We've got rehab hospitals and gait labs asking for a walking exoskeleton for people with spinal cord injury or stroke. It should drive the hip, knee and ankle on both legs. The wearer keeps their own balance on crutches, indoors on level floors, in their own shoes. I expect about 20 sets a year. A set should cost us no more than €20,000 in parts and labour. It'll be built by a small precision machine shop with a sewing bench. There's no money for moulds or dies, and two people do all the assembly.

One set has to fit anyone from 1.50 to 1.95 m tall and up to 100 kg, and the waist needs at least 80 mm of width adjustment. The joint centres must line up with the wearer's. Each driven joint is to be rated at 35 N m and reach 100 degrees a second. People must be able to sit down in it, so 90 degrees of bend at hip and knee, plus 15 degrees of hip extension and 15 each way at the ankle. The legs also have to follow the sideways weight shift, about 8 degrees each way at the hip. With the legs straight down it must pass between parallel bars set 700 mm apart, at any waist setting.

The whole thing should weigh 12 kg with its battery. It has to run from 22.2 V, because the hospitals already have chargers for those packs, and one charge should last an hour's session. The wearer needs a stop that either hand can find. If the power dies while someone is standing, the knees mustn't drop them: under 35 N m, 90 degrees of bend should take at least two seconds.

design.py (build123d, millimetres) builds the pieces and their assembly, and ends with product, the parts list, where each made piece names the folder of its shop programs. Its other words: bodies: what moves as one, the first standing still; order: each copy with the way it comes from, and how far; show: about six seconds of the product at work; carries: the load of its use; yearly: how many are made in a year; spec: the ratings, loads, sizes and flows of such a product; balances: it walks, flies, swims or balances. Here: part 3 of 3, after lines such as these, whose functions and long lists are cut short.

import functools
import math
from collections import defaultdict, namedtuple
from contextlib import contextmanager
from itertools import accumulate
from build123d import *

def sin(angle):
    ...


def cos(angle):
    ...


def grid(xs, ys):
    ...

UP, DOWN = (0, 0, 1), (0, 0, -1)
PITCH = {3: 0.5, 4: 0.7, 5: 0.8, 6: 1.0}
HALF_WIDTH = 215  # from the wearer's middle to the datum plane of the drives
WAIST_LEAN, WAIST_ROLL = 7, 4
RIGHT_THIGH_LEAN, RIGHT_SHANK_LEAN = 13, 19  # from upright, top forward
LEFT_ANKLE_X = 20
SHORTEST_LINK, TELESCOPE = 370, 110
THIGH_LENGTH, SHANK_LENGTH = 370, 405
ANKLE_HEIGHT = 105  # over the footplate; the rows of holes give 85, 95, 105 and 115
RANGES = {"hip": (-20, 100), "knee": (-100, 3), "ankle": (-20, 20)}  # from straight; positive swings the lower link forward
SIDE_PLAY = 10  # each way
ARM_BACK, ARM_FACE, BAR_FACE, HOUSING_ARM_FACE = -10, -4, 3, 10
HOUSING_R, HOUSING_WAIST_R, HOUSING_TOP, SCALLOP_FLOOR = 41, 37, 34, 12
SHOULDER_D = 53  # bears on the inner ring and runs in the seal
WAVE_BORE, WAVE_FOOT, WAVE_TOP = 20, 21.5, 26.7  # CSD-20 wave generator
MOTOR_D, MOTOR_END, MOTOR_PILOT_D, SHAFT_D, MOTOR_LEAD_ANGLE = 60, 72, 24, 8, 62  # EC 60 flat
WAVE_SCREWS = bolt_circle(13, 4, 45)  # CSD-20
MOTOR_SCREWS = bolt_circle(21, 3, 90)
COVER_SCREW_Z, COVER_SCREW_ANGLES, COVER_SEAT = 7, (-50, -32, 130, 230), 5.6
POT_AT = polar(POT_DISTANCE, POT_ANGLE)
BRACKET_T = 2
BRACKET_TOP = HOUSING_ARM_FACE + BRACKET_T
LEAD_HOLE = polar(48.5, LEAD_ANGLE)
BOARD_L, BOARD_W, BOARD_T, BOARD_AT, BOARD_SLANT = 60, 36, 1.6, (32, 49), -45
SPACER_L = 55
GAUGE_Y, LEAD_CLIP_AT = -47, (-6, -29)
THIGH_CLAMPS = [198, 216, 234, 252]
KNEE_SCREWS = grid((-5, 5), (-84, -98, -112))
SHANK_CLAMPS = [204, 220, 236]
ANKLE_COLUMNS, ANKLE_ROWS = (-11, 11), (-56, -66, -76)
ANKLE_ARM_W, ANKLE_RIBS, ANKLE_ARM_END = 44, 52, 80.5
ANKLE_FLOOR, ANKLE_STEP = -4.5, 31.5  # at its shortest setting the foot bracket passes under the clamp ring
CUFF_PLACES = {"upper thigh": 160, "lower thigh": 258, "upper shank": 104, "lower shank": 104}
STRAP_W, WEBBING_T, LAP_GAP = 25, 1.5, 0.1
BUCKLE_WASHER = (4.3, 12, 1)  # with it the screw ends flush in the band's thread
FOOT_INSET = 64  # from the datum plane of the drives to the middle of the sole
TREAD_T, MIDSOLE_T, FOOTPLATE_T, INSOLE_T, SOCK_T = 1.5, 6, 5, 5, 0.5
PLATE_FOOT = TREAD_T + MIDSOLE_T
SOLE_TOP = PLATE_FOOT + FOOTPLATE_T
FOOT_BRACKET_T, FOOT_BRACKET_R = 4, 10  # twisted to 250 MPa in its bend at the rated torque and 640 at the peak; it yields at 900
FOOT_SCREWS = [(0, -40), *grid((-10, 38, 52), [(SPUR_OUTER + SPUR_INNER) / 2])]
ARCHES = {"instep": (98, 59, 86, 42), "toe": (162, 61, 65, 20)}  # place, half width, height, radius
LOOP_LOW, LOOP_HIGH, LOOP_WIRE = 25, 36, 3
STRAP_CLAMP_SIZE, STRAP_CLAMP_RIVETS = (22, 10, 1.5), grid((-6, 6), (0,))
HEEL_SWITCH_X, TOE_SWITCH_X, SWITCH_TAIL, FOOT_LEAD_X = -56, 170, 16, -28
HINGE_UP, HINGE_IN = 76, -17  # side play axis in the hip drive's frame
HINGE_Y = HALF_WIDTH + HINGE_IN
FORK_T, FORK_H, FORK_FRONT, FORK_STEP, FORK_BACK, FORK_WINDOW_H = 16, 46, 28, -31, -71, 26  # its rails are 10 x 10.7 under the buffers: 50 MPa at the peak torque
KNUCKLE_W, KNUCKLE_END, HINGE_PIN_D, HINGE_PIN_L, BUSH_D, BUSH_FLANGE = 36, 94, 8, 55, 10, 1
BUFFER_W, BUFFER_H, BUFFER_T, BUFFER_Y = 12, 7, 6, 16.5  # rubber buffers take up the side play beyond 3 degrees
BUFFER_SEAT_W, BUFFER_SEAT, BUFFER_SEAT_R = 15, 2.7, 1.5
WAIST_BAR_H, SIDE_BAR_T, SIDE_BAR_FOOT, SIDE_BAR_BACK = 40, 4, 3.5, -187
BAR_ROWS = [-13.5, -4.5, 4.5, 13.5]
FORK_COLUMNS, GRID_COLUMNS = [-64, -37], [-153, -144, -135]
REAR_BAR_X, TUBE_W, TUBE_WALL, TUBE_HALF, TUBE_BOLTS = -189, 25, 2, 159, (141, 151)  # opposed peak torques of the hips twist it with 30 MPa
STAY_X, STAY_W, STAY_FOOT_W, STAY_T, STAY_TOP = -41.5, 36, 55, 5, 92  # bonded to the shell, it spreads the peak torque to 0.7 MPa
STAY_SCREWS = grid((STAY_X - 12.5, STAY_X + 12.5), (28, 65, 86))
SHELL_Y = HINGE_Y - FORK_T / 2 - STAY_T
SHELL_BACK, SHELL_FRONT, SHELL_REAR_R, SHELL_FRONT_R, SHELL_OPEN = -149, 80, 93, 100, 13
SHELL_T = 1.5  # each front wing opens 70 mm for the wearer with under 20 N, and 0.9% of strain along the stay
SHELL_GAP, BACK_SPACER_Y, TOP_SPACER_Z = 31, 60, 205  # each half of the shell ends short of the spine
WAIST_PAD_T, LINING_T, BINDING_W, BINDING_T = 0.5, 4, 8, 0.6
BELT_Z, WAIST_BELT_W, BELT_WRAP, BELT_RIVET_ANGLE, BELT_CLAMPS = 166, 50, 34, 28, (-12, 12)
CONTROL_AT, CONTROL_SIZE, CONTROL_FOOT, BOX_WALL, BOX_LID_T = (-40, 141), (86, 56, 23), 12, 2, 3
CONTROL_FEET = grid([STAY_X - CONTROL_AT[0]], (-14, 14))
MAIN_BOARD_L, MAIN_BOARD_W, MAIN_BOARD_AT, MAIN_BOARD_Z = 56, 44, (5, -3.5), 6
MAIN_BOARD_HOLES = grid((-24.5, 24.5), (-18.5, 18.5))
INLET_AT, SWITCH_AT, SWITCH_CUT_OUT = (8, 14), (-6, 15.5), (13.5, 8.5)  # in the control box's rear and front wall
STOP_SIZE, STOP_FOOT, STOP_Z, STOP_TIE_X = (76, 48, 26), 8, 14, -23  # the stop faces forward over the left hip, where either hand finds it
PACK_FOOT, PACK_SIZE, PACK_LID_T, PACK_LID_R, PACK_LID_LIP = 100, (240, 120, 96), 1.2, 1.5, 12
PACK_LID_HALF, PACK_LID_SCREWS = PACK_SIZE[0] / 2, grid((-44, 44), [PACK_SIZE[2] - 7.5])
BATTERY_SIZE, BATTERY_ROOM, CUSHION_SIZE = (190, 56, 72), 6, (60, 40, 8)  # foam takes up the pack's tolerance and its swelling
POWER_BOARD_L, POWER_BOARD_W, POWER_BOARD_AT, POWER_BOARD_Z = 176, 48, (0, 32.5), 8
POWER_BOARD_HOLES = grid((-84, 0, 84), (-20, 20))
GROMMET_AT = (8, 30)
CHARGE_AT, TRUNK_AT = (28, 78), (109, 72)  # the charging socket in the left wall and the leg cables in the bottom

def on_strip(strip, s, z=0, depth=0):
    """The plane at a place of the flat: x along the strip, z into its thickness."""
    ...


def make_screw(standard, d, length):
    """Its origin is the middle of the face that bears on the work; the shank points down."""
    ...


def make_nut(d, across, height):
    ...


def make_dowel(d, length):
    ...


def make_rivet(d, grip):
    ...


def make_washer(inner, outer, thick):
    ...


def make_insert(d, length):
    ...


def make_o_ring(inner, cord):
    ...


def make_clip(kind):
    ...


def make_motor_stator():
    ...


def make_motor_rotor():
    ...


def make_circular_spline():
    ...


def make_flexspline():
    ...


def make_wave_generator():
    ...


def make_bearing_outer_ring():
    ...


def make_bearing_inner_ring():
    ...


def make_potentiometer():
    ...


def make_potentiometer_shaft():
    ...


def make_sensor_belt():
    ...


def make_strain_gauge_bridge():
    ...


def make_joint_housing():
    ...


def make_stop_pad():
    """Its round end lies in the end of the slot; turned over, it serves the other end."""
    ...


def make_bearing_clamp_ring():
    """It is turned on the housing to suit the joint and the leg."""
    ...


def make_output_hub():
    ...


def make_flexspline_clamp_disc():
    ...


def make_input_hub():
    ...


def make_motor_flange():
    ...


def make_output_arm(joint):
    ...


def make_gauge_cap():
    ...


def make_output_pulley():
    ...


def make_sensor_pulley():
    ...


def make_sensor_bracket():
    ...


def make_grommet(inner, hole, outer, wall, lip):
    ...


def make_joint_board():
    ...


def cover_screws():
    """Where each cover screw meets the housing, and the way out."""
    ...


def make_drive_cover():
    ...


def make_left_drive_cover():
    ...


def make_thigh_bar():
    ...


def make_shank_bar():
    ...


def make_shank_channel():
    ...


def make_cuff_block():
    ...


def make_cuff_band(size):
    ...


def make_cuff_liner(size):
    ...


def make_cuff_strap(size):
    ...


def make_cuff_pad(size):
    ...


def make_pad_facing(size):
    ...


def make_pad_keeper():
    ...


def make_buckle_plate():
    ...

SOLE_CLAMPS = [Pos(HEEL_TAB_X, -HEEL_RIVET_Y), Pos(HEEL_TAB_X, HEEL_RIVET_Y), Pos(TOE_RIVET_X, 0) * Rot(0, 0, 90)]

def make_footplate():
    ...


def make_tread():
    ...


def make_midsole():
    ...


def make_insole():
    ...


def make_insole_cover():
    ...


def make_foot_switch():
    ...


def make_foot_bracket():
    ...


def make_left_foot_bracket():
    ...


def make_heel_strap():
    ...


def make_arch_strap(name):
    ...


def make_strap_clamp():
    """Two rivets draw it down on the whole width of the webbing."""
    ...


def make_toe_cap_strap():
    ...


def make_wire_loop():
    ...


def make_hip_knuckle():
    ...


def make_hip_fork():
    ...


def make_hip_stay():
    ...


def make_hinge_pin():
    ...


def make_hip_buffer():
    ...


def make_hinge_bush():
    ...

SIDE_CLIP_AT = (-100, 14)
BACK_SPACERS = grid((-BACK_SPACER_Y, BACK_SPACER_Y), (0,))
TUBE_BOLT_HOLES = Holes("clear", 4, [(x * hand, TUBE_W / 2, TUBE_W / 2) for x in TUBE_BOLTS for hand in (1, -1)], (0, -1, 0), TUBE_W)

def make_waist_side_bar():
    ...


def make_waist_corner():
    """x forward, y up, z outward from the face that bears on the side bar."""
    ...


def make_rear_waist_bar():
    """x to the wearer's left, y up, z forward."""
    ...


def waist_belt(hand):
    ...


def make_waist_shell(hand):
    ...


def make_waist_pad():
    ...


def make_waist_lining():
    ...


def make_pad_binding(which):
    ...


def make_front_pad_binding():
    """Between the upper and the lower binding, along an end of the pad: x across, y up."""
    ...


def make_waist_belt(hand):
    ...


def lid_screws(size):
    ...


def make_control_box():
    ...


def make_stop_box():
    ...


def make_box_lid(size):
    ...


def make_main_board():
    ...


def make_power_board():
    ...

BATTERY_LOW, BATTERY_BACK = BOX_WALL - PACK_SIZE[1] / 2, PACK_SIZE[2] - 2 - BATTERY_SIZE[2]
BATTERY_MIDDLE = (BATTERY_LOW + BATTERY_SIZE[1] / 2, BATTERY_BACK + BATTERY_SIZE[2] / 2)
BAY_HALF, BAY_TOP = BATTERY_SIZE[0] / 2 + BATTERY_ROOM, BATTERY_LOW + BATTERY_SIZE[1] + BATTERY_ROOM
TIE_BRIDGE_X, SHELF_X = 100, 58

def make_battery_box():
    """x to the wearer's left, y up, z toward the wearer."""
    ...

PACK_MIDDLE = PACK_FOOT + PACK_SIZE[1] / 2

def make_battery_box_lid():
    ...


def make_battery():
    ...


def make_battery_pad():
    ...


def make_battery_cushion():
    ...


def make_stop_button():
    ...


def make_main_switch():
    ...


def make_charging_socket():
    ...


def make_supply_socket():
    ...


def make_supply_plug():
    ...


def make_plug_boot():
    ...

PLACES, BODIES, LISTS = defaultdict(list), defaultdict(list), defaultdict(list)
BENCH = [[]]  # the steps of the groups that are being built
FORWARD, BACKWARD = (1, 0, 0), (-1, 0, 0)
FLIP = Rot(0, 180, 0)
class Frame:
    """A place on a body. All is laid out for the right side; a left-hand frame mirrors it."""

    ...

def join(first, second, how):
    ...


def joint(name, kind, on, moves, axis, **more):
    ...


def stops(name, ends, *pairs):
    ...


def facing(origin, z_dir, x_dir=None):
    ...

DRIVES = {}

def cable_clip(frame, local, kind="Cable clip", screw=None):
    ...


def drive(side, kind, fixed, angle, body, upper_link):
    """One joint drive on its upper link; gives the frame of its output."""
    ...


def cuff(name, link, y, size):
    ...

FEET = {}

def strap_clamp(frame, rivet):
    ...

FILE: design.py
def foot(side, ankle):
    sole = ankle.child(facing((0, -ANKLE_HEIGHT - SOLE_TOP, -FOOT_INSET), (0, 1, 0), FORWARD))
    across = facing((0, 0, 0), FORWARD, (0, 1, 0))
    with ankle.group(f"{side} sole", (0, -1, 0), 50):
        footplate = sole.fit("Footplate", Pos(Z=PLATE_FOOT), symmetry="y")
        sole.fit("Foot bracket" if sole.hand > 0 else "Left foot bracket", across, side=DOWN, symmetry="z")
        sole.screws("Countersunk screw M4x10", FOOT_SCREWS, SOLE_TOP)
        for name, (x, half, _, _) in ARCHES.items():
            strap = sole.fit(f"{name.title()} strap", Pos(x, 0, 0) * across, side="threaded", symmetry="z")
            loop = sole.fit("Wire loop", facing((x, -half - LOOP_WIRE / 2, (LOOP_LOW + LOOP_HIGH) / 2), (0, -1, 0), FORWARD), side=(0, -1, 0))
            join(strap, footplate, "glue")
            join(loop, strap, "linked")
        sole.fit("Heel strap", travel=60, symmetry="y")
        sole.fit("Toe cap strap", Plane.XZ.location, side="threaded", symmetry="z")
        for place in SOLE_CLAMPS:
            strap_clamp(sole.child(place * Pos(Z=SOLE_TOP + WEBBING_T)), "Sole rivet")
        midsole = sole.fit("Midsole", Pos(Z=TREAD_T + MIDSOLE_T * (sole.hand < 0)), side=DOWN, symmetry="z")  # the straps bed into it
        join(midsole, footplate, "glue")
        join(sole.fit("Tread", side=DOWN, symmetry="y"), midsole, "glue")
        switches = sole.put("Foot switch", Pos(HEEL_SWITCH_X, 0, SOLE_TOP), Pos(TOE_SWITCH_X, 0, SOLE_TOP) * Rot(0, 0, 180), symmetry="y")
        sole.step(switches)  # they are wired now, on the open plate
        for switch in switches:
            join(switch, footplate, "glue")
        insole = sole.fit("Insole", Pos(Z=SOLE_TOP + INSOLE_T * (sole.hand < 0)), side="threaded", symmetry="z")  # slipped in under the straps
        join(insole, footplate, "glue")
        join(sole.fit("Insole cover", Pos(Z=SOLE_TOP + INSOLE_T), side="threaded", symmetry="y"), insole, "glue")
    ankle.screws("Button screw M4x10", grid(ANKLE_COLUMNS, ANKLE_ROWS[::2]), ANKLE_FLOOR + FOOT_BRACKET_T)
    FEET[side] = sole, footplate, switches


def knuckle(frame):
    hinge = frame.child(Pos(0, HINGE_UP, HINGE_IN))
    name = hinge.fit("Hip knuckle", side=DOWN)
    for x in (1, -1):
        join(hinge.fit("Hinge bush", facing((x * KNUCKLE_W / 2, 0, 0), (x, 0, 0)), side=(x, 0, 0)), name, "press")


def telescope(name, upper, lower, length, screws, bar):
    ends = [SHORTEST_LINK - length, SHORTEST_LINK + TELESCOPE - length]
    joint(name, "slide", upper, lower, (0, -1, 0), range=ends, holds_by=[screws[0], bar], lifted=True)
    stops(name, ends, (screws[-1], bar), (screws[0], bar))


def leg(side, waist_side, spread, angles):
    """spread: the side play, outward; angles: hip, knee and ankle from straight."""
    number = 1 if side == "right" else 2
    fork = waist_side.child(Pos(0, HINGE_UP, HINGE_IN))
    hinge = fork.child(Rot(-spread, 0, 0), f"{side} hip unit")
    ends = [-SIDE_PLAY - spread, SIDE_PLAY - spread]
    for y in sorted((BUFFER_Y, -BUFFER_Y), key=lambda y: y * spread):
        buffer = fork.fit("Hip buffer", facing((0, y + BUFFER_T / 2, BUFFER_SEAT), (0, -1, 0), FORWARD))
        join(buffer, HIP_FORKS[side], "glue")
        LISTS["bends"].append([buffer, f"Hip knuckle-{number}"])
    joint(f"{side} side play", "hinge", fork, hinge, BACKWARD, range=ends, holds_by=LISTS["bends"][-1], lifted=True)
    stops(f"{side} side play", ends, *[(f"Hip knuckle-{number}", HIP_FORKS[side])] * 2)
    with waist_side.group(f"{side} leg", UP, 250):
        thigh = drive(side, "hip", hinge.child(Pos(0, -HINGE_UP, -HINGE_IN)), angles[0], f"{side} upper thigh", knuckle)
        knee = thigh.child(Pos(0, -THIGH_LENGTH), f"{side} lower thigh")
        with thigh.group(f"{side} knee drive", (0, -1, 0), 250):
            shank = drive(side, "knee", knee, angles[1], f"{side} upper shank", lambda frame: frame.fit("Thigh bar", Pos(Z=ARM_FACE), side=DOWN))
            shank.fit("Shank bar", Pos(Z=ARM_FACE))
            shank.screws("Button screw M4x12", KNEE_SCREWS, BAR_FACE)
        telescope(f"{side} thigh length", thigh, knee, THIGH_LENGTH, thigh.screws("Clamp screw M5x12", [(0, -y) for y in THIGH_CLAMPS], BAR_FACE), f"Thigh bar-{number}")
        ankle = shank.child(Pos(0, -SHANK_LENGTH), f"{side} lower shank")
        with shank.group(f"{side} ankle drive", (0, -1, 0), 200):
            foot(side, drive(side, "ankle", ankle, angles[2], f"{side} foot", lambda frame: frame.fit("Shank channel", side=DOWN)))
        telescope(f"{side} shank length", shank, ankle, SHANK_LENGTH, ankle.screws("Clamp screw M5x12", [(0, y) for y in SHANK_CLAMPS], BAR_FACE), f"Shank bar-{number}")
        for place, link, way, size in (("upper thigh", thigh, -1, "large"), ("lower thigh", thigh, -1, "medium"), ("upper shank", shank, -1, "medium"), ("lower shank", ankle, 1, "small")):
            cuff(f"{side} {place} cuff", link, way * CUFF_PLACES[place], size)
    join(fork.fit("Hinge pin", facing((FORK_FRONT, 0, 0), BACKWARD), side=FORWARD, travel=55), HIP_FORKS[side], "press")


ANKLE_Z = ANKLE_HEIGHT + SOLE_TOP
HIP_Z = ANKLE_Z + THIGH_LENGTH * cos(RIGHT_THIGH_LEAN) + SHANK_LENGTH * cos(RIGHT_SHANK_LEAN)
WAIST = Frame(Pos(0, -HINGE_Y, HIP_Z) * Rot(0, WAIST_LEAN, 0) * Pos(Z=HINGE_UP) * Rot(WAIST_ROLL, 0, 0) * Pos(0, HINGE_Y, -HINGE_UP), "waist")
SIDES = {side: Frame(WAIST.place(facing((0, -hand * HALF_WIDTH, 0), (0, -hand, 0), (hand, 0, 0))), "waist", hand) for side, hand in (("right", 1), ("left", -1))}
LEFT_HIP_RISE = 2 * HINGE_Y * sin(WAIST_ROLL)
LEFT_REACH = Vector(LEFT_ANKLE_X - LEFT_HIP_RISE * sin(WAIST_LEAN), HIP_Z + LEFT_HIP_RISE * cos(WAIST_LEAN) - ANKLE_Z)


def leg_angles(forward, down):
    """Hip, knee and ankle for a level sole with the ankle so far from the hip."""
    reach = math.hypot(forward, down)
    thigh, shank = (math.degrees(math.acos((reach ** 2 + a ** 2 - b ** 2) / (2 * reach * a))) for a, b in ((THIGH_LENGTH, SHANK_LENGTH), (SHANK_LENGTH, THIGH_LENGTH)))
    swing = math.degrees(math.atan2(forward, down))
    return WAIST_LEAN + swing + thigh, -thigh - shank, shank - swing


POSE = {"right": (WAIST_LEAN - RIGHT_THIGH_LEAN, RIGHT_THIGH_LEAN - RIGHT_SHANK_LEAN, RIGHT_SHANK_LEAN), "left": leg_angles(LEFT_REACH.X, LEFT_REACH.Y)}
CONTROL, STOP = (SIDES[side].child(Pos(*CONTROL_AT, SHELL_Y - HALF_WIDTH + STAY_T + foot)) for side, foot in (("right", CONTROL_FOOT), ("left", STOP_FOOT)))
INLET = CONTROL.child(facing((-CONTROL_SIZE[0] / 2, *INLET_AT), BACKWARD, (0, 1, 0)))
BACK = WAIST.child(facing((REAR_BAR_X, 0, HINGE_UP), FORWARD, (0, 1, 0)))
PACK = BACK.child(Pos(0, PACK_MIDDLE - HINGE_UP, -PACK_LID_T - PACK_SIZE[2]))
PACK_SIDES = {"left": PACK, "right": Frame(PACK.location, PACK.body, -1)}
PANEL = {"Stop button": STOP.child(facing((STOP_SIZE[0] / 2, 0, STOP_Z), FORWARD, UP)), "Main switch": CONTROL.child(facing((CONTROL_SIZE[0] / 2, *SWITCH_AT), FORWARD, (0, 1, 0))),
         "Charging socket": PACK.child(facing((PACK_SIZE[0] / 2, *CHARGE_AT), FORWARD, (0, 1, 0)))}
WAIST_CLIPS, HIP_FORKS = {}, {}


def panel_part(frame, name, nut, travel):
    frame.fit(name, travel=40)
    frame.fit(nut, Pos(Z=-BOX_WALL) * FLIP, side=DOWN, travel=travel)


def battery_box():
    top_spacers = [(x, TOP_SPACER_Z - HINGE_UP) for x, _ in BACK_SPACERS]
    walls = [half.child(facing((PACK_SIZE[0] / 2, 0, 0), FORWARD, (0, 1, 0))) for half in PACK_SIDES.values()]
    box = PACK.fit("Battery box")
    for half, wall in zip(PACK_SIDES.values(), walls):
        for insert in wall.screws("Insert M3", PACK_LID_SCREWS, 0):
            join(insert, box, "press")  # knurled, and melted in
        wall.fit("Cable grommet", Pos(GROMMET_AT) * FLIP, travel=10)
        half.fit("Cable grommet", facing((TRUNK_AT[0], -PACK_SIZE[1] / 2, TRUNK_AT[1]), (0, 1, 0)), side=(0, -1, 0), travel=10)
        for spot, way in (((BAY_HALF, *BATTERY_MIDDLE), BACKWARD), ((SHELF_X, BAY_TOP, BATTERY_MIDDLE[1]), (0, -1, 0))):
            join(half.fit("Battery cushion", facing(spot, way, UP), side=way, travel=10), box, "glue")
    board = PACK.child(Pos(*POWER_BOARD_AT, POWER_BOARD_Z))
    board.fit("Power board", travel=95)
    board.screws("Board screw", POWER_BOARD_HOLES, BOARD_T)
    panel_part(PANEL["Charging socket"], "Charging socket", "Panel nut M8", 40)
    PACK.fit("Battery", Pos(0, BATTERY_LOW, BATTERY_BACK), travel=90)
    with PACK.group("battery box lid"):
        lid = PACK.fit("Battery box lid", Pos(Z=PACK_SIZE[2]))
        join(PACK.fit("Battery pad", Pos(0, BATTERY_MIDDLE[0], PACK_SIZE[2] - 3), side=DOWN), lid, "glue")
        BACK.fit("Top spacer", *map(Pos, top_spacers))
        BACK.screws("Button screw M5x12", top_spacers, -PACK_LID_T, DOWN)
    for wall in walls:
        wall.screws("Button screw M3x6", PACK_LID_SCREWS, PACK_LID_T)


@contextmanager
def box_on_stay(frame, name, size, foot):
    with frame.group(name.lower()):
        box = frame.fit(name, symmetry="y")
        for insert in frame.screws("Insert M3", lid_screws(size), size[2]) + frame.screws("Insert M4", CONTROL_FEET, -foot, DOWN):
            join(insert, box, "press")  # knurled, and melted in
        yield box
        frame.fit(f"{name} lid", Pos(Z=size[2]))
        frame.screws("Countersunk screw M3x8", lid_screws(size), size[2] + BOX_LID_T)
    frame.screws("Wafer screw M4x14", CONTROL_FEET, -foot - STAY_T - SHELL_T, DOWN)


def shell_half(side):
    shell, stay = WAIST.fit(f"{side.title()} waist shell"), SIDES[side].child(Pos(0, HINGE_UP, SHELL_Y - HALF_WIDTH))
    join(stay.fit("Hip stay", Pos(Z=STAY_T * (stay.hand < 0)), symmetry="z"), shell, "glue")  # methacrylate; the screws keep it from peeling
    stay.screws("Wafer screw M4x6", STAY_SCREWS, -SHELL_T, DOWN)
    WAIST.fit(f"{side.title()} waist belt", Pos(Z=BELT_Z), side=FORWARD)
    strip, holes = waist_belt(side)
    for z in BELT_CLAMPS:
        strap_clamp(WAIST.child(on_strip(strip, holes[0][0], BELT_Z + z).location * FLIP * Rot(0, 0, 90)), "Belt rivet")
    if side == "left":
        with box_on_stay(STOP, "Stop box", STOP_SIZE, STOP_FOOT):
            STOP.fit("Cable grommet", facing((-STOP_SIZE[0] / 2, 0, STOP_Z), FORWARD), side=BACKWARD, travel=10)
            panel_part(PANEL["Stop button"], "Stop button", "Panel nut M16", 28)
    else:
        with box_on_stay(CONTROL, "Control box", CONTROL_SIZE, CONTROL_FOOT) as box:
            board = CONTROL.child(Pos(*MAIN_BOARD_AT, MAIN_BOARD_Z))
            board.fit("Main board")
            board.screws("Board screw", MAIN_BOARD_HOLES, BOARD_T)
            join(PANEL["Main switch"].fit("Main switch"), box, "snap")
            panel_part(INLET, "Supply socket", "Panel nut M12", 11)


def waist():
    forks = {side: frame.child(Pos(0, HINGE_UP, HINGE_IN)) for side, frame in SIDES.items()}
    face, top = SIDE_BAR_FOOT + SIDE_BAR_T, BACK.child(facing((0, TUBE_W / 2, TUBE_W / 2), (0, 1, 0), FORWARD))
    BACK.fit("Rear waist bar")
    for fork in forks.values():
        fork.fit("Waist corner", Pos(Z=SIDE_BAR_FOOT), travel=50, symmetry="y")
    bolts = [(x, 0) for x, _, _ in TUBE_BOLT_HOLES.spots]
    top.screws("Button screw M4x30", bolts, 0, travel=32)  # they draw the tube's walls onto the spigots
    top.screws("Nut M4", bolts, -TUBE_W, DOWN)
    BACK.fit("Back spacer", *[Pos(*spot, TUBE_WALL) for spot in BACK_SPACERS])
    with PACK.group("battery box", DOWN):
        battery_box()
    BACK.screws("Button screw M5x12", BACK_SPACERS, -PACK_LID_T, DOWN)
    for side in ("left", "right"):
        fork, spacers = forks[side], grid([-SIDES[side].hand * BACK_SPACER_Y], (0, TOP_SPACER_Z - HINGE_UP))
        fork.fit("Waist side bar", Pos(Z=SIDE_BAR_FOOT if fork.hand > 0 else face), symmetry="z")
        fork.screws("Grid screw M4x10", grid(GRID_COLUMNS, BAR_ROWS), face)
        WAIST_CLIPS[side] = cable_clip(fork, Pos(*SIDE_CLIP_AT, face) * Rot(0, 0, 85 if side == "right" else -110))
        with WAIST.group(f"{side} waist shell", UP, 200):
            shell_half(side)
        BACK.screws("Wafer screw M5x12", spacers, SHELL_BACK + SHELL_T - REAR_BAR_X)
        HIP_FORKS[side] = fork.fit("Hip fork", side=FORWARD, travel=60, symmetry="y")
        fork.screws("Grid screw M4x20", grid(FORK_COLUMNS, BAR_ROWS), face, travel=22)
    # Pad, bindings and lining are made up flat and folded into the shell as one; on a slim wearer the belt laps their ends
    pad = WAIST.fit("Waist pad", side="threaded")
    for side in SIDES:
        join(pad, f"{side.title()} waist shell-1", "glue")  # it clings to hook tape that is glued into the shell, and is laid anew for each width
    for which in ("Upper", "Lower"):
        join(WAIST.fit(f"{which} pad binding", side="threaded"), pad, "sew")
    for way in (-1, 1):
        join(WAIST.fit("Front pad binding", facing((SHELL_FRONT - SHELL_T, way * (1 + BINDING_W / 2), 0), FORWARD, (0, 1, 0)), side="threaded"), pad, "sew")
    join(WAIST.fit("Waist lining", side="threaded"), pad, "glue")
    INLET.step(INLET.put("Supply plug") + INLET.put("Plug boot"))


waist()
leg("right", SIDES["right"], WAIST_ROLL, POSE["right"])
leg("left", SIDES["left"], -WAIST_ROLL, POSE["left"])
for unit in DRIVES.values():
    unit.fixed.fit("Right drive cover" if unit.fixed.hand > 0 else "Left drive cover", travel=85)
    for seat in cover_screws():
        unit.fixed.child(seat.location).screws("Button screw M3x10", [(0, 0)], COVER_SEAT)

# ---- Electrics but for the cables outside ----
# Battery: 22.2 V, 12 Ah, 60 A, by AWG12 and an XT60 to the power board. It is charged through its own protection board.
# VM, 22.2 V, one rail for each leg: a 20 A blade fuse, a 30 A relay, and AWG14 with XT60 plugs (30 A, 60 A for seconds) to the leg's three bridges.
#   A motor takes 4.3 A at the rated and 11 A at the peak torque: 12.9 A a leg without end, and 33 A at most for a second.
#   A brake chopper behind fuse and relay holds each rail under 27.5 V.
# VL, 22.2 V, 0.6 A: by a 1 A fuse of its own and the blue cable to the main switch, then to the main board (3.3 V), the joint boards (5 V, 12 V) and,
#   through the stop button, the relay coils. The stop so cuts both VM rails; the joint boards then short the windings, which damps the joints.
#   Without VL the relays drop too, and lay each rail on a 0.47 ohm damper that the motors feed through the bridges' diodes: 35 N m then turns a knee at about 35 degrees a second.
#   The main switch lies sunk in a collar, and the main board warns of a low battery.
# Each joint board: J1 and J2 leg power, J6 and J7 leg signals (VL, CAN with a TVS array), J3 motor phases and Hall sensors (pulled up), J4 potentiometer,
#   J5 strain gauge bridge and, at the ankles, the heel and toe switches. The bus ends there, and two sockets stay empty. There are no brakes and no fans.
VOLTS, RATED_AMPS, PEAK_AMPS, LEG_FUSE_AMPS = 22.2, 4.3, 11, 20
LEG_AMPS = round(3 * RATED_AMPS, 1)
LEG_POWER = [("VM", 2, "AWG14 red PTFE flex", LEG_AMPS), ("GND", 1, "AWG14 black PTFE flex", LEG_AMPS)]
LEG_LOGIC = ("AWG26 orange PTFE flex", 0.2)
CAN_PINS = (3, 4)  # of a leg signal plug; VL is on pin 1
MOTOR_CONTACT_AMPS = 13  # Mini-Fit Plus HCS contacts with AWG16
BUS_LOOPS = {"right": [(452, [(-3, -70, 34), (-16, -118, 12), (28, -158, 44), (92, -186, 76), (122, -232, 66), (94, -272, 30), (35, -270, 18)]),
                       (448, [(4, -72, 30), (50, -118, 30), (66, -165, 72), (10, -190, 76), (-50, -222, 34), (-72, -265, 6), (-30, -296, 12)])],
             "left": [(452, [(0, -70, 34), (34, -112, 24), (10, -152, 60), (-70, -172, 76), (-118, -220, 52), (-90, -262, 24), (-25, -270, 18)]),
                      (448, [(0, -72, 32), (30, -124, 22), (10, -172, 60), (-62, -196, 76), (-104, -244, 46), (-80, -288, 18), (-25, -302, 16)])]}
# From a clip to the board: length and way to the fork, its place and direction, and the lengths on to the two plugs.
BUS_TAILS = {"out": (75, [(24, -28, 41), (38, -12, 38)], (50, 10, 28), (1, 3, 0), 30, 55), "hip": (17, [], (19, 58, 22), (1, 0, 1), 25, 45), "knee": (16, [], (3, 58, 22), (1, -1, 1), 27, 50),
             "right knee": (17, [], (-4, 66, 24), (1, -2, 2), 29, 55), "ankle": (16, [], (7, 55, 22), (2, -1, 2), 27, 50)}
TRUNK_DROP, TRUNK_TIE_X, TRUNK_LOOP = [(109, -70, 72), (104, -102, 100), (108, -96, 126)], 132, [(166, -96, 134), (182, -70, 138), (200, -56, 152)]
SOLE_PLUG_AT = (-ANKLE_ARM_W / 2 - 2, -70, -5)
GAUGE_LOOPS = {"hip": (275, [(0, 42, -15), (-42, 58, -4), (-72, 66, 0), (-86, 46, -2), (-64, 22, -13), (-22, 6, -16)]),
               "knee": (190, [(58, 30, -14), (88, 22, -4), (88, 0, -8), (56, -2, -16), (18, 4, -16)]), "ankle": (100, [(24, 24, -17)])}


def harness(name, ends, holds, runs, wires, **more):
    LISTS["harnesses"].append({"name": name, "ends": ends, "holds": holds, "runs": runs, "wires": wires, **more})


def wire_end(frame, on, by, at, out, row=(0, 1, 0), **more):
    return {"on": on, "by": by, "at": frame.at(*at), "out": frame.way(*out), "row": frame.way(*row), **more}


def taped(frame, on, at, along):
    return {"by": "tape", "on": on, "at": frame.at(*at), "along": frame.way(*along)}


def bus_end(unit, name):
    """Ends, holds and runs from a drive's upper or lower clip to the two plugs on its board."""
    fixed, upper = unit.fixed, name == "in"
    refs = ("J1", "J6") if upper == (fixed.hand > 0) else ("J2", "J7")
    ends = {f"{name} {plug}": {"board": unit.board, "ref": ref, "keyed": "both bus sockets are wired alike"} for plug, ref in zip(("power", "signals"), refs)}
    length, way, fork, along, power, signals = BUS_TAILS.get(unit.name, BUS_TAILS[unit.name.split()[1]]) if upper else BUS_TAILS["out"]
    holds = {name: unit.upper_clip if upper else unit.lower_clip, f"{name} fork": {"at": fixed.at(*fork), "along": fixed.way(*along)}}
    return ends, holds, [[name, length, *[fixed.at(*point) for point in way], f"{name} fork"], [f"{name} fork", power, f"{name} power"], [f"{name} fork", signals, f"{name} signals"]]


def drive_leads(unit):
    side, kind = unit.name.split()
    fixed, output = unit.fixed, unit.output
    leads = [*[(net, pin, f"AWG16 {colour} PTFE flex", PEAK_AMPS) for net, pin, colour in (("MOTOR_U", 5, "red"), ("MOTOR_V", 7, "black"), ("W", 8, "white"))],
             *[(net, pin, f"AWG26 {colour} PTFE flex", 0.03) for net, pin, colour in (("HALL1", 2, "yellow"), ("HALL2", 3, "brown"), ("HALL3", 4, "grey"), ("+5V", 1, "green"), ("GND", 6, "blue"))]]
    motor = wire_end(fixed.child(Rot(0, 0, MOTOR_LEAD_ANGLE)), unit.motor, "lead", (MOTOR_D / 2, 0, 40.5), FORWARD)
    harness(f"{unit.name} motor", {"board": {"board": unit.board, "ref": "J3", "amps": MOTOR_CONTACT_AMPS}, "motor": motor}, {}, [["motor", 38, "board"]],
            [[net, f"motor.{n}", f"board.{pin}", wire, amps] for n, (net, pin, wire, amps) in enumerate(leads, 1)], after=unit.board)
    pot = wire_end(fixed, unit.pot, "solder", (*POT_AT, BRACKET_TOP + 16), UP, pitch=3)
    harness(f"{unit.name} angle", {"board": {"board": unit.board, "ref": "J4"}, "pot": pot}, {}, [["pot", 40, "board"]],
            [[net, f"pot.{n}", f"board.{n}", f"AWG26 {colour} PTFE flex", 0.01] for n, (net, colour) in enumerate((("+5V", "red"), ("ANGLE", "grey"), ("GND", "black")), 1)], after=unit.board)

    ends = {"board": {"board": unit.board, "ref": "J5"}, "gauge": wire_end(output, unit.gauge, "solder", (0, GAUGE_Y, ARM_BACK - 0.8), (0, 1, -0.1), FORWARD, pitch=1.5)}
    holds = {"grommet": {"by": unit.grommet, "at": fixed.at(*LEAD_HOLE, HOUSING_ARM_FACE + 1), "along": fixed.way(*UP)}, "arm": unit.lead_clip}
    length, way = GAUGE_LOOPS[kind]
    cover = "braid" if kind == "ankle" else "spiral"  # eight wires in braid or four in spiral wrap fill the same clip
    runs = [["board", 65, "grommet"], ["arm", 18, "gauge"],
            {"via": ["grommet", length, *[fixed.at(*point) for point in [(*LEAD_HOLE, -8), *way]], output.at(0, -10, -15), "arm"], "cover": cover}]
    wires = [[net, f"gauge.{n}", f"board.{n}", f"AWG26 {colour} PTFE flex", 0.02] for n, (net, colour) in enumerate((("+5V", "red"), ("GAUGE_P", "green"), ("GAUGE_N", "white"), ("GND", "black")), 1)]
    if kind == "ankle":
        sole, footplate, switches = FEET[side]
        z, cores = SOLE_TOP + 1.2, [(name, n, net, f"AWG26 {colour} PTFE flex") for name in ("heel", "toe") for n, net, colour in ((1, "+5V", "red"), (2, name.upper(), "blue"))]
        ends["sole"] = wire_end(output, unit.arm, "PicoBlade 4", SOLE_PLUG_AT, (0, 1, 0), UP, mates=f"{side} sole.ankle")
        runs.append(["arm", 60, output.at(-12, -34, -13), output.at(-24, -44, -13), "sole"])
        wires += [[net, f"sole.{pin}", f"board.{pin + 4}", wire, 0.01] for pin, (_, _, net, wire) in enumerate(cores, 1)]
        harness(f"{side} sole", {"ankle": wire_end(output, unit.arm, "PicoBlade 4", SOLE_PLUG_AT, (0, -1, 0), UP, mates=f"{unit.name} sensors.sole", after=f"@{side} sole"),
                                 **{name: wire_end(sole, switch, "solder", (x + way * SWITCH_TAIL, 0, SOLE_TOP + 0.8), (way, 0, 0), pitch=2.5)
                                    for name, switch, x, way in zip(("heel", "toe"), switches, (HEEL_SWITCH_X, TOE_SWITCH_X), (1, -1))}},
                {"edge": taped(sole, footplate, (FOOT_LEAD_X, -40, z), (0, 1, 0)), "fork": taped(sole, footplate, (FOOT_LEAD_X, -10, z), (0, 1, 0)), "arch": taped(sole, footplate, (20, 0, z), FORWARD)},
                [{"via": ["ankle", 65, sole.at(FOOT_LEAD_X - 12, -FOOT_INSET - 6, SOLE_TOP + 12), "edge"], "cover": "braid"}, ["edge", 31, "fork"], ["fork", 20, "heel"], ["fork", 55, "arch", 135, "toe"]],
                [[net, f"{name}.{n}", f"ankle.{pin}", wire, 0.01] for pin, (name, n, net, wire) in enumerate(cores, 1)], after=switches[-1])
    harness(f"{unit.name} sensors", ends, holds, runs, wires, after=unit.board)


def can_pair(start, start_pins, end, end_pins=CAN_PINS, name="{0}"):
    """CANH and CANL run as one twisted pair, of 20 mm lay, from plug to plug."""
    cores = [[name.format(net), str(a), str(b), colour, 0.05] for net, colour, a, b in zip(("CANH", "CANL"), ("yellow", "green"), start_pins, end_pins)]
    return {"kind": "2x0.14 twisted pair PTFE flex", "d": 1.75, "from": start, "to": end, "cores": cores}


def leg_bus(side):
    hip, knee, ankle = (DRIVES[f"{side} {kind}"] for kind in RANGES)
    for upper, lower, (length, way) in zip((hip, knee), (knee, ankle), BUS_LOOPS[side]):
        ends, holds, runs = zip(bus_end(upper, "out"), bus_end(lower, "in"))
        harness(f"{lower.name} bus", ends[0] | ends[1], holds[0] | holds[1], [*runs[0], {"via": ["out", length, *[upper.output.at(*point) for point in way], "in"], "cover": "white sleeve"}, *runs[1]],
                [*[[net, f"out power.{pin}", f"in power.{pin}", wire, amps] for net, pin, wire, amps in LEG_POWER], ["VL", "out signals.1", "in signals.1", *LEG_LOGIC]],
                cables=[can_pair("out signals", CAN_PINS, "in signals")], after=f"@{side} lower shank cuff")

    # The hip's cable comes from the power board, with slack for the waist's settings; the right one also carries both CAN pairs from the main board.
    (ends, holds, runs), frame, pack, own = bus_end(hip, "in"), SIDES[side], PACK_SIDES[side], side[0].upper()
    for plug, ref in zip(("power", "signals"), ("J2", "J4") if side == "right" else ("J3", "J5")):
        ends[plug] = {"board": "Power board-1", "ref": ref, "fitted_in_place": True, "keyed": "each reaches only its own end of the board"}
    holds |= {"bar": WAIST_CLIPS[side], "fork": {"at": pack.at(80, 27, 68), "along": pack.way(-3, 0, -1)},
              "relief": {"tie": "Battery box-1", "at": pack.at(TRUNK_AT[0], BATTERY_MIDDLE[0], TRUNK_AT[1]), "along": pack.way(0, 1, 0)},
              "tube": {"tie": "Rear waist bar-1", "at": pack.at(TRUNK_TIE_X, HINGE_UP - PACK_MIDDLE, PACK_SIZE[2] + PACK_LID_T + TUBE_W + 3), "along": pack.way(*FORWARD)}}
    runs += [["power", 42, "fork"], ["signals", 60, "fork"],
             {"via": ["fork", 80, pack.at(104, 12, 72), "relief", 148, *[pack.at(*point) for point in TRUNK_DROP], "tube", 150, *[pack.at(*point) for point in TRUNK_LOOP], "bar"], "cover": "white sleeve"}]
    wires = [[net if net == "GND" else f"{net}_{own}>{net}", f"power.{pin}", f"in power.{pin}", wire, amps] for net, pin, wire, amps in LEG_POWER]
    if side == "right":
        ends["main"] = {"board": "Main board-1", "ref": "J2"}
        holds["branch"] = {"at": frame.at(-62, 92, 3), "along": frame.way(2, -2, 1)}
        runs += [{"via": ["bar", 42, "branch", 95, frame.at(-48, 68, 12), frame.at(-26, 70, 16), "in"], "cover": "white sleeve"}, {"via": ["main", 55, frame.at(-42, 88, 0), "branch"], "cover": "white sleeve"}]
        source, pins, cables = "main", (2, 5), [can_pair("main", (3, 6), "signals", (1, 2), "{0}_L")]
    else:
        runs.append({"via": ["bar", 130, frame.at(-50, 70, 12), "in"], "cover": "white sleeve"})
        source, pins, cables = "signals", CAN_PINS, []
    wires.append(["VL", f"{source}.1", "in signals.1", *LEG_LOGIC])
    cables.append(can_pair(source, pins, "in signals", name="{0}_" + own + ">{0}"))
    harness(f"{side} hip bus", ends, holds, runs, wires, cables=cables, after="Battery-1")


def supply():
    def terminals(name, depth, pitch, row=FORWARD):
        return wire_end(PANEL[name], f"{name}-1", "solder", (0, 0, -depth), DOWN, row, pitch=pitch)

    def relief(pack):
        return {"tie": "Battery box-1", "at": pack.at(TIE_BRIDGE_X, *GROMMET_AT), "along": pack.way(*FORWARD)}

    top, left, right = BATTERY_LOW + BATTERY_SIZE[1], *PACK_SIDES.values()
    cores = list(enumerate((("VIN", "AWG18 brown silicone"), ("GND", "AWG18 blue silicone"), ("VL", "AWG18 black silicone")), 1))
    harness("Battery lead", {"battery": wire_end(PACK, "Battery-1", "lead", (0, top, 76), (0, 1, 0), UP, pitch=6), "board": {"board": "Power board-1", "ref": "J1", "keyed": "the only socket with pins"}}, {},
            [["battery", 65, "board"]], [["BAT", "battery.2", "board.2", "AWG12 red silicone", 2 * LEG_AMPS], ["GND", "battery.1", "board.1", "AWG12 black silicone", 2 * LEG_AMPS]], after="Battery-1")
    loop = [WAIST.at(-250, -160, 150), WAIST.at(-245, -195, 80), WAIST.at(-235, -225, 60), WAIST.at(-215, -230, 105), WAIST.at(-175, -220, 142)]
    plug = wire_end(INLET, "Supply socket-1", "push-pull 3", (0, 0, 48), UP, drawn="Plug boot-1", mm2=1, after="Supply plug-1")
    harness("Supply", {"board": {"board": "Power board-1", "ref": "J6", "fitted_in_place": True}, "plug": plug}, {"relief": relief(right)},
            [["board", 40, "relief"], {"via": ["relief", 351, right.at(128, *GROMMET_AT), *loop, "plug"], "cover": "blue sleeve"}],
            [[net, f"board.{n}", f"plug.{n}", wire, 0.6] for n, (net, wire) in cores], after="Battery-1")
    harness("Stop", {"board": {"board": "Power board-1", "ref": "J7", "fitted_in_place": True}, "button": terminals("Stop button", 28, 6, (0, 1, 0))},
            {"relief": relief(left), "box": {"tie": "Stop box-1", "at": STOP.at(STOP_TIE_X, 0, STOP_Z), "along": STOP.way(*FORWARD)}},
            [["board", 40, "relief"], {"via": ["relief", 290, left.at(128, *GROMMET_AT), WAIST.at(-240, 175, 150), WAIST.at(-170, 200, 122), STOP.at(-50, 0, STOP_Z), "box"], "cover": "sleeve"}, ["box", 74, STOP.at(-14, 14, 10), STOP.at(-4, 0, 16), STOP.at(2, -12, 14), "button"]],
            [["VL", "board.1", "button.1", "AWG20 orange silicone", 0.2], ["RUN", "board.2", "button.2", "AWG20 yellow silicone", 0.2]], after="Battery-1")
    harness("Charging", {"socket": terminals("Charging socket", 13, 4), "battery": wire_end(PACK, "Battery-1", "JST XH 2", (26, top, 78), (0, 1, 0), UP)}, {},
            [["socket", 115, PACK.at(50, 40, 80), "battery"]], [["CHARGE", "socket.1", "battery.1", "AWG22 red silicone", 2], ["GND", "socket.2", "battery.2", "AWG22 black silicone", 2]], after="Battery-1")
    harness("Inlet", {"socket": wire_end(INLET, "Supply socket-1", "solder", (0, 0, -12), DOWN, FORWARD, pitch=2.8), "board": {"board": "Main board-1", "ref": "J1"}}, {}, [["socket", 29, "board"]],
            [[net, f"socket.{n}", f"board.{n}", wire, 0.6] for n, (net, wire) in cores], after="Panel nut M12-1")
    harness("Switch", {"switch": terminals("Main switch", 14, 4.2), "board": {"board": "Main board-1", "ref": "J3"}}, {}, [["switch", 50, "board"]],
            [["VIN", "switch.1", "board.1", "AWG24 brown silicone", 0.6], ["VL", "switch.2", "board.2", "AWG24 black silicone", 0.6]], after="Main switch-1")


for unit in DRIVES.values():
    drive_leads(unit)
for side in SIDES:
    leg_bus(side)
supply()


def gait():
    path = [(190, 15), (25, 0), (-190, 15), (-130, 110), (140, 90)]
    phases = [(2, 0), (3, 1), (4, 1), (0, 2), (1, 3), (1, 4)] * 2
    show = []
    for phase in phases:
        move = {}
        for side, k, height in zip(SIDES, phase, (HIP_Z - ANKLE_Z, LEFT_REACH.Y)):
            for (kind, (low, high)), angle, drawn in zip(RANGES.items(), leg_angles(path[k][0], min(height - path[k][1], 745 if k != 1 else height)), POSE[side]):
                move[f"{side} {kind}"] = round(min(max(angle, low + 0.1), high - 0.1) - drawn, 1)
        show.append({"move": move, "seconds": 0.5})
    return show


def made(material, finish, *names, **more):
    return {name: {"folder": name.lower().replace(" ", "_"), "material": material, "finish": finish, **more} for name in names}


def bought(name, finish, material, grams, *threads):
    return {"bought": name, "finish": finish, "material": material, "grams": grams, **({"threads": list(threads)} if threads else {})}


def thread(d, pitch, z0, z1, spot=(0, 0), male=False):
    return {"male": male, "d": d, "pitch": pitch, "from": [*spot, z0], "to": [*spot, z1]}


def copies(name, piece):
    return [place * piece for place in PLACES[name]]


if __name__ == "__main__":
    assembly = Compound(children=[
        *copies("Rear waist bar", make_rear_waist_bar()),  # Rear waist bar
        *copies("Cable clip", make_clip("Cable clip")),  # Cable clip
        *copies("Battery box", make_battery_box()),  # Battery box
        *copies("Main switch", make_main_switch()),  # Main switch
        *copies("Stop button", make_stop_button()),  # Stop button
        *copies("Stop box", make_stop_box()),  # Stop box
        *copies("Stop box lid", make_box_lid(STOP_SIZE)),  # Stop box lid
        *copies("Power board", make_power_board()),  # Power board
        *copies("Battery cushion", make_battery_cushion()),  # Battery cushion
        *copies("Charging socket", make_charging_socket()),  # Charging socket
        *copies("Battery", make_battery()),  # Battery
        *copies("Battery box lid", make_battery_box_lid()),  # Battery box lid
        *copies("Battery pad", make_battery_pad()),  # Battery pad
        *copies("Waist side bar", make_waist_side_bar()),  # Waist side bar
        *copies("Hip fork", make_hip_fork()),  # Hip fork
        *copies("Waist corner", make_waist_corner()),  # Waist corner
        *copies("Left waist shell", make_waist_shell("left")),  # Left waist shell
        *copies("Right waist shell", make_waist_shell("right")),  # Right waist shell
        *copies("Left waist belt", make_waist_belt("left")),  # Left waist belt
        *copies("Right waist belt", make_waist_belt("right")),  # Right waist belt
        *copies("Hip stay", make_hip_stay()),  # Hip stay
        *copies("Control box", make_control_box()),  # Control box
        *copies("Main board", make_main_board()),  # Main board
        *copies("Supply socket", make_supply_socket()),  # Supply socket
        *copies("Control box lid", make_box_lid(CONTROL_SIZE)),  # Control box lid
        *copies("Waist pad", make_waist_pad()),  # Waist pad
        *copies("Upper pad binding", make_pad_binding("upper")),  # Upper pad binding
        *copies("Lower pad binding", make_pad_binding("lower")),  # Lower pad binding
        *copies("Front pad binding", make_front_pad_binding()),  # Front pad binding
        *copies("Waist lining", make_waist_lining()),  # Waist lining
        *copies("Supply plug", make_supply_plug()),  # Supply plug
        *copies("Plug boot", make_plug_boot()),  # Plug boot
        *copies("Hip buffer", make_hip_buffer()),  # Hip buffer
        *copies("Joint housing", make_joint_housing()),  # Joint housing
        *copies("Hip knuckle", make_hip_knuckle()),  # Hip knuckle
        *copies("Hinge bush", make_hinge_bush()),  # Hinge bush
        *copies("Output hub", make_output_hub()),  # Output hub
        *copies("Bearing outer ring", make_bearing_outer_ring()),  # Bearing outer ring
        *copies("Bearing inner ring", make_bearing_inner_ring()),  # Bearing inner ring
        *copies("Bearing clamp ring", make_bearing_clamp_ring()),  # Bearing clamp ring
        *copies("Stop pad", make_stop_pad()),  # Stop pad
        *copies("Hip output arm", make_output_arm("hip")),  # Hip output arm
        *copies("Strain gauge bridge", make_strain_gauge_bridge()),  # Strain gauge bridge
        *copies("Gauge cap", make_gauge_cap()),  # Gauge cap
        *copies("Lead clip", make_clip("Lead clip")),  # Lead clip
        *copies("Output pulley", make_output_pulley()),  # Output pulley
        *copies("Flexspline", make_flexspline()),  # Flexspline
        *copies("Flexspline clamp disc", make_flexspline_clamp_disc()),  # Flexspline clamp disc
        *copies("Circular spline", make_circular_spline()),  # Circular spline
        *copies("Motor stator", make_motor_stator()),  # Motor stator
        *copies("Motor rotor", make_motor_rotor()),  # Motor rotor
        *copies("Motor flange", make_motor_flange()),  # Motor flange
        *copies("Input hub", make_input_hub()),  # Input hub
        *copies("Wave generator", make_wave_generator()),  # Wave generator
        *copies("Sensor bracket", make_sensor_bracket()),  # Sensor bracket
        *copies("Potentiometer", make_potentiometer()),  # Potentiometer
        *copies("Potentiometer shaft", make_potentiometer_shaft()),  # Potentiometer shaft
        *copies("Sensor pulley", make_sensor_pulley()),  # Sensor pulley
        *copies("Sensor belt", make_sensor_belt()),  # Sensor belt
        *copies("Joint board", make_joint_board()),  # Joint board
        *copies("Thigh bar", make_thigh_bar()),  # Thigh bar
        *copies("Knee output arm", make_output_arm("knee")),  # Knee output arm
        *copies("Shank bar", make_shank_bar()),  # Shank bar
        *copies("Shank channel", make_shank_channel()),  # Shank channel
        *copies("Ankle output arm", make_output_arm("ankle")),  # Ankle output arm
        *copies("Footplate", make_footplate()),  # Footplate
        *copies("Foot bracket", make_foot_bracket()),  # Foot bracket
        *copies("Left foot bracket", make_left_foot_bracket()),  # Left foot bracket
        *copies("Foot switch", make_foot_switch()),  # Foot switch
        *copies("Insole", make_insole()),  # Insole
        *copies("Heel strap", make_heel_strap()),  # Heel strap
        *copies("Strap clamp", make_strap_clamp()),  # Strap clamp
        *copies("Midsole", make_midsole()),  # Midsole
        *copies("Wire loop", make_wire_loop()),  # Wire loop
        *copies("Instep strap", make_arch_strap("instep")),  # Instep strap
        *copies("Toe strap", make_arch_strap("toe")),  # Toe strap
        *copies("Toe cap strap", make_toe_cap_strap()),  # Toe cap strap
        *copies("Tread", make_tread()),  # Tread
        *copies("Insole cover", make_insole_cover()),  # Insole cover
        *copies("Cuff block", make_cuff_block()),  # Cuff block
        *copies("Large cuff band", make_cuff_band("large")),  # Large cuff band
        *copies("Buckle plate", make_buckle_plate()),  # Buckle plate
        *copies("Pad keeper", make_pad_keeper()),  # Pad keeper
        *copies("Large pad facing", make_pad_facing("large")),  # Large pad facing
        *copies("Medium pad facing", make_pad_facing("medium")),  # Medium pad facing
        *copies("Small pad facing", make_pad_facing("small")),  # Small pad facing
        *copies("Large cuff strap", make_cuff_strap("large")),  # Large cuff strap
        *copies("Large cuff liner", make_cuff_liner("large")),  # Large cuff liner
        *copies("Large cuff pad", make_cuff_pad("large")),  # Large cuff pad
        *copies("Medium cuff band", make_cuff_band("medium")),  # Medium cuff band
        *copies("Medium cuff strap", make_cuff_strap("medium")),  # Medium cuff strap
        *copies("Medium cuff liner", make_cuff_liner("medium")),  # Medium cuff liner
        *copies("Medium cuff pad", make_cuff_pad("medium")),  # Medium cuff pad
        *copies("Small cuff band", make_cuff_band("small")),  # Small cuff band
        *copies("Small cuff strap", make_cuff_strap("small")),  # Small cuff strap
        *copies("Small cuff liner", make_cuff_liner("small")),  # Small cuff liner
        *copies("Small cuff pad", make_cuff_pad("small")),  # Small cuff pad
        *copies("Right drive cover", make_drive_cover()),  # Right drive cover
        *copies("Left drive cover", make_left_drive_cover()),  # Left drive cover
        *copies("Arm dowel", make_dowel(4, 12)),  # Arm dowel
        *copies("Back spacer", make_nut(5, 10, SHELL_BACK - REAR_BAR_X - TUBE_WALL)),  # Back spacer
        *copies("Belt rivet", make_rivet(3, SHELL_T + WEBBING_T + STRAP_CLAMP_SIZE[2])),  # Belt rivet
        *copies("Board screw", make_screw("TAPPING", 2.2, 6.5)),  # Board screw
        *copies("Board spacer", make_nut(3, 5.5, SPACER_L)),  # Board spacer
        *copies("Button screw M3x10", make_screw("ISO7380", 3, 10)),  # Button screw M3x10
        *copies("Button screw M3x6", make_screw("ISO7380", 3, 6)),  # Button screw M3x6
        *copies("Button screw M3x8", make_screw("ISO7380", 3, 8)),  # Button screw M3x8
        *copies("Button screw M4x10", make_screw("ISO7380", 4, 10)),  # Button screw M4x10
        *copies("Button screw M4x12", make_screw("ISO7380", 4, 12)),  # Button screw M4x12
        *copies("Button screw M4x30", make_screw("ISO7380", 4, 30)),  # Button screw M4x30
        *copies("Buckle screw", make_screw("ISO7380", 4, 5)),  # Buckle screw
        *copies("Buckle washer", make_washer(*BUCKLE_WASHER)),  # Buckle washer
        *copies("Grid screw M4x10", make_screw("ISO7380", 4, 10)),  # Grid screw M4x10
        *copies("Grid screw M4x20", make_screw("ISO7380", 4, 20)),  # Grid screw M4x20
        *copies("Button screw M5x12", make_screw("ISO7380", 5, 12)),  # Button screw M5x12
        *copies("Cable grommet", make_grommet(7, 12, 19, BOX_WALL, 2.5)),  # Cable grommet
        *copies("Cap screw M3x12", make_screw("ISO4762", 3, 12)),  # Cap screw M3x12
        *copies("Cap screw M4x10", make_screw("ISO4762", 4, 10)),  # Cap screw M4x10
        *copies("Cap screw M4x12", make_screw("ISO4762", 4, 12)),  # Cap screw M4x12
        *copies("Clamp screw M5x12", make_screw("ISO7380", 5, 12)),  # Clamp screw M5x12
        *copies("Countersunk screw M3x8", make_screw("ISO10642", 3, 8)),  # Countersunk screw M3x8
        *copies("Countersunk screw M4x8", make_screw("ISO10642", 4, 8)),  # Countersunk screw M4x8
        *copies("Countersunk screw M4x10", make_screw("ISO10642", 4, 10)),  # Countersunk screw M4x10
        *copies("Countersunk screw M6x14", make_screw("ISO10642", 6, 14)),  # Countersunk screw M6x14
        *copies("Flange O-ring", make_o_ring(67, 1.5)),  # Flange O-ring
        *copies("Hinge pin", make_hinge_pin()),  # Hinge pin
        *copies("Insert M3", make_insert(3, 6)),  # Insert M3
        *copies("Insert M4", make_insert(4, 8)),  # Insert M4
        *copies("Lead grommet", make_grommet(3.2, 6, 9, BRACKET_T, 1.2)),  # Lead grommet
        *copies("Nut M4", make_nut(4, 7, 3.2)),  # Nut M4
        *copies("Output seal", make_o_ring(SHOULDER_D, 1.5)),  # Output seal
        *copies("Panel nut M12", make_nut(12, 14, 2.5)),  # Panel nut M12
        *copies("Panel nut M16", make_nut(16, 19, 2.5)),  # Panel nut M16
        *copies("Panel nut M8", make_nut(8, 10, 2.5)),  # Panel nut M8
        *copies("Potentiometer nut", make_nut(10, 16, 5)),  # Potentiometer nut
        *copies("Set screw M3x4", make_screw("ISO4026", 3, 4)),  # Set screw M3x4
        *copies("Sole rivet", make_rivet(3, FOOTPLATE_T + WEBBING_T + STRAP_CLAMP_SIZE[2])),  # Sole rivet
        *copies("Wafer screw M4x6", make_screw("WAFER", 4, 6)),  # Wafer screw M4x6
        *copies("Wafer screw M4x10", make_screw("WAFER", 4, 10)),  # Wafer screw M4x10
        *copies("Wafer screw M4x14", make_screw("WAFER", 4, 14)),  # Wafer screw M4x14
        *copies("Wafer screw M5x12", make_screw("WAFER", 5, 12)),  # Wafer screw M5x12
        *copies("Top spacer", make_nut(5, 10, SHELL_BACK - REAR_BAR_X)),  # Top spacer
    ])

MOTOR = "Maxon EC 60 flat brushless motor 24 V 100 W with Hall sensors"
GEAR = "Harmonic Drive CSD-20-160-2A-GR strain wave gear set"
BEARING = "THK RA5008UUC0 crossed roller bearing 50x66x8"
POTENTIOMETER = "precision potentiometer 10k 0.25%, 22 mm, single turn"
CONNECTOR = "push-pull connector size 1B, 3 poles 12 A, socket with pins and plug with shrouded contacts"
BLACK, BRIGHT, WEBBING = "#26272b anodised aluminium", "aluminium", "#232326 fabric"

product = {
    "name": "Lower limb walking exoskeleton",
    "yearly": 20,
    "pieces": {
        **made("aluminium 7075-T6", BLACK, "Joint housing", "Hip output arm", "Knee output arm", "Ankle output arm", "Thigh bar", "Shank bar", "Shank channel", "Hip knuckle", "Hip fork",
               "Bearing clamp ring", "Motor flange"),
        **made("aluminium 7075-T6", BRIGHT, "Output hub", "Input hub", "Waist side bar", "Waist corner"),
        **made("aluminium 7075-T6", BLACK, "Footplate", "Sensor bracket", "Hip stay", "Strap clamp"),
        **made("aluminium 6061-T6", BRIGHT, "Cuff block", "Rear waist bar"),
        **made("aluminium 7075-T6", "#8e9094 anodised aluminium", "Large cuff band", "Medium cuff band", "Small cuff band"),
        **made("aluminium 5052-H32", BRIGHT, "Battery box lid"),
        **made("stainless steel 304", "stainless steel", "Flexspline clamp disc", "Buckle plate"),
        **made("alloy steel 42CrMo4", "nickel", "Foot bracket", "Left foot bracket"),
        **made("resin", "white plastic", "Output pulley", "Sensor pulley"),
        **made("PA12", "#2b2b30 plastic", "Right drive cover", "Left drive cover", "Control box", "Control box lid", "Stop box lid", "Gauge cap", "Stop pad"),
        **made("PA12", "yellow plastic", "Stop box"),
        **made("PA12", "#e4e4e2 plastic", "Battery box"),
        **made("ABS", "#e3c088 plastic", "Left waist shell", "Right waist shell"),
        **made("FR4", "#2c4a38 plastic", "Joint board", "Main board", "Power board"),
        **made("rubber", "black rubber", "Tread", "Hip buffer"),
        **made("fabric", "#232a55 fabric", "Waist pad"),
        **made("foam", "#6e2236 foam", "Waist lining"),
        **made("foam", "#77777c foam", "Large cuff liner", "Medium cuff liner", "Small cuff liner"),
        **made("foam", "#2c2c32 foam", "Large cuff pad", "Medium cuff pad", "Small cuff pad", "Insole", "Midsole", "Battery pad", "Battery cushion"),
        **made("fabric", "white fabric", "Upper pad binding", "Lower pad binding", "Front pad binding"),
        **made("fabric", WEBBING, "Large cuff strap", "Medium cuff strap", "Small cuff strap", "Instep strap", "Toe strap", "Toe cap strap", "Heel strap", "Insole cover",
               "Left waist belt", "Right waist belt", "Large pad facing", "Medium pad facing", "Small pad facing", "Pad keeper"),
        "Motor stator": bought(MOTOR, "aluminium", "steel", 290, *[thread(4, 0.7, HOUSING_TOP, HOUSING_TOP + 6, spot) for spot in MOTOR_SCREWS]),
        "Motor rotor": bought(MOTOR, "#303134 paint", "steel", 180),
        "Circular spline": bought(GEAR, "steel", "ductile iron", 65),
        "Flexspline": bought(GEAR, "steel", "alloy steel 42CrMo4", 22),
        "Wave generator": bought(GEAR, "steel", "bearing steel 100Cr6", 43, *[thread(3, 0.5, WAVE_TOP, WAVE_FOOT, spot) for spot in WAVE_SCREWS]),
        "Bearing outer ring": bought(BEARING, "steel", "bearing steel 100Cr6", 35),
        "Bearing inner ring": bought(BEARING, "steel", "bearing steel 100Cr6", 45),
        "Potentiometer": bought(POTENTIOMETER, "black plastic", "brass", 14, thread(10, 0.75, 0, -7.5, male=True)),
        "Potentiometer shaft": bought(POTENTIOMETER, "stainless steel", "stainless steel 303", 4),
        "Sensor belt": bought("toothed belt 290-2GT-3", "black rubber", "rubber", 1.5),
        "Strain gauge bridge": bought("foil strain gauges, full bridge of four 350 ohm grids on one carrier", "#b5792b plastic", "polyimide", 0.1),
        "Foot switch": bought("force sensing resistor, 18 mm, short tail", "#3d5c3a plastic", "PET", 0.2),
        "Board spacer": bought("hexagon spacer M3 x 55, aluminium", "black", "aluminium", 3, thread(3, 0.5, 0, 10), thread(3, 0.5, SPACER_L, SPACER_L - 10)),
        "Back spacer": bought("hexagon spacer M5 x 38, aluminium", "aluminium", "aluminium", 7, thread(5, 0.8, 0, 38)),
        "Top spacer": bought("hexagon spacer M5 x 40, aluminium", "aluminium", "aluminium", 7.3, thread(5, 0.8, 0, 40)),
        "Buckle washer": bought("large washer 4.3 x 12 x 1", "blackened steel", "steel", 0.8),
        **{f"Wafer screw M{d}x{length}": bought(f"wafer head socket screw M{d}x{length}", "blackened steel", "alloy steel 42CrMo4", grams, thread(d, PITCH[d], 0, -length, male=True))
           for d, length, grams in ((4, 6, 0.9), (4, 10, 1.3), (4, 14, 1.7), (5, 12, 3.1))},
        "Wire loop": bought("rectangular wire loop for 25 mm webbing", "stainless steel", "stainless steel 304", 4),
        "Cable clip": bought("coated aluminium P-clip 5 mm", "black plastic", "aluminium", 0.9),
        "Lead clip": bought("coated aluminium P-clip 3.5 mm", "black plastic", "aluminium", 0.3),
        "Lead grommet": bought("rubber grommet 3 x 6", "black rubber", "rubber", 0.2),
        "Cable grommet": bought("rubber grommet 7 x 12", "#a9adb3 rubber", "rubber", 1.5),
        "Hinge bush": bought("flanged plain bush 8 x 10 x 9.5, steel-backed PTFE", "bronze", "bronze", 2),
        "Battery": bought("lithium polymer battery 6S 22.2 V 12 Ah with 60 A protection board, balancer, thermistor and fused charging port", "#1f4f9c plastic", "PVC", 1500),
        "Stop button": bought("latching emergency stop button, 16 mm, normally closed, 30 V 16 A", "red plastic", "PA6", 18, thread(16, 1, 0, -12, male=True)),
        "Supply socket": bought(CONNECTOR, "chrome", "brass", 9, thread(12, 1, 0, -9, male=True)),
        "Supply plug": bought(CONNECTOR, "chrome", "brass", 17),
        "Plug boot": bought(CONNECTOR, "black rubber", "TPE", 1),
        **{f"Panel nut M{d}": bought(f"panel nut M{d} x 1", "nickel", "brass", d / 8, thread(d, 1, 0, 2.5)) for d in (8, 12, 16)},
        "Main switch": bought("snap-in rocker switch for a cut-out of 13.5 x 8.5, 30 V 3 A", "black plastic", "PA6", 2),
        "Charging socket": {"bought": "JACK 5.5x2.1"},
        "Output seal": {"bought": "ORING 53x1.5"},
        "Flange O-ring": {"bought": "ORING 67x1.5"},
        "Arm dowel": {"bought": "ISO2338 4x12"},
        "Hinge pin": bought("hardened dowel pin 8 m6 x 55 to ISO 8735, with an air flat and a thread to pull it by", "steel", "bearing steel 100Cr6", 20),
        "Belt rivet": {"bought": "RIVET 3x4.5", "finish": "blackened steel"},
        "Sole rivet": {"bought": "RIVET 3x8"},
        "Insert M3": {"bought": "INSERT M3x6"},
        "Insert M4": {"bought": "INSERT M4x8"},
        "Buckle screw": {"bought": "ISO7380 M4x5", "finish": "blackened steel"},
        **{f"Grid screw {size}": {"bought": f"ISO7380 {size}", "finish": "blackened steel"} for size in ("M4x10", "M4x20")},
        "Nut M4": {"bought": "ISO4032 M4"},
        "Potentiometer nut": {"bought": "ISO4035 M10x0.75"},
        "Board screw": {"bought": "TAPPING 2.2x6.5"},
        **{name: {"bought": f"{standard} {name.split()[-1]}"} for name in PLACES
           for kind, standard in (("Cap", "ISO4762"), ("Button", "ISO7380"), ("Clamp", "ISO7380"), ("Countersunk", "ISO10642"), ("Set", "ISO4026")) if name.startswith(kind + " screw")},
    },
    "bodies": dict(BODIES),
    **{key: LISTS[key] for key in ("joins", "joints", "stops", "bends", "couples", "drives", "harnesses")},
    "order": LISTS["groups"] + BENCH[0],
    "balances": True,  # it walks, but its wearer keeps the balance, on crutches
    "show": gait(),
    "carries": [{"on": ["Footplate-1", "Footplate-2"], "newtons": 1000}],  # a wearer of 100 kg
    "spec": {"grams": 12000, "volts": VOLTS, "loads": [{"joint": name, "newton_metres": 35} for name in DRIVES]},
}
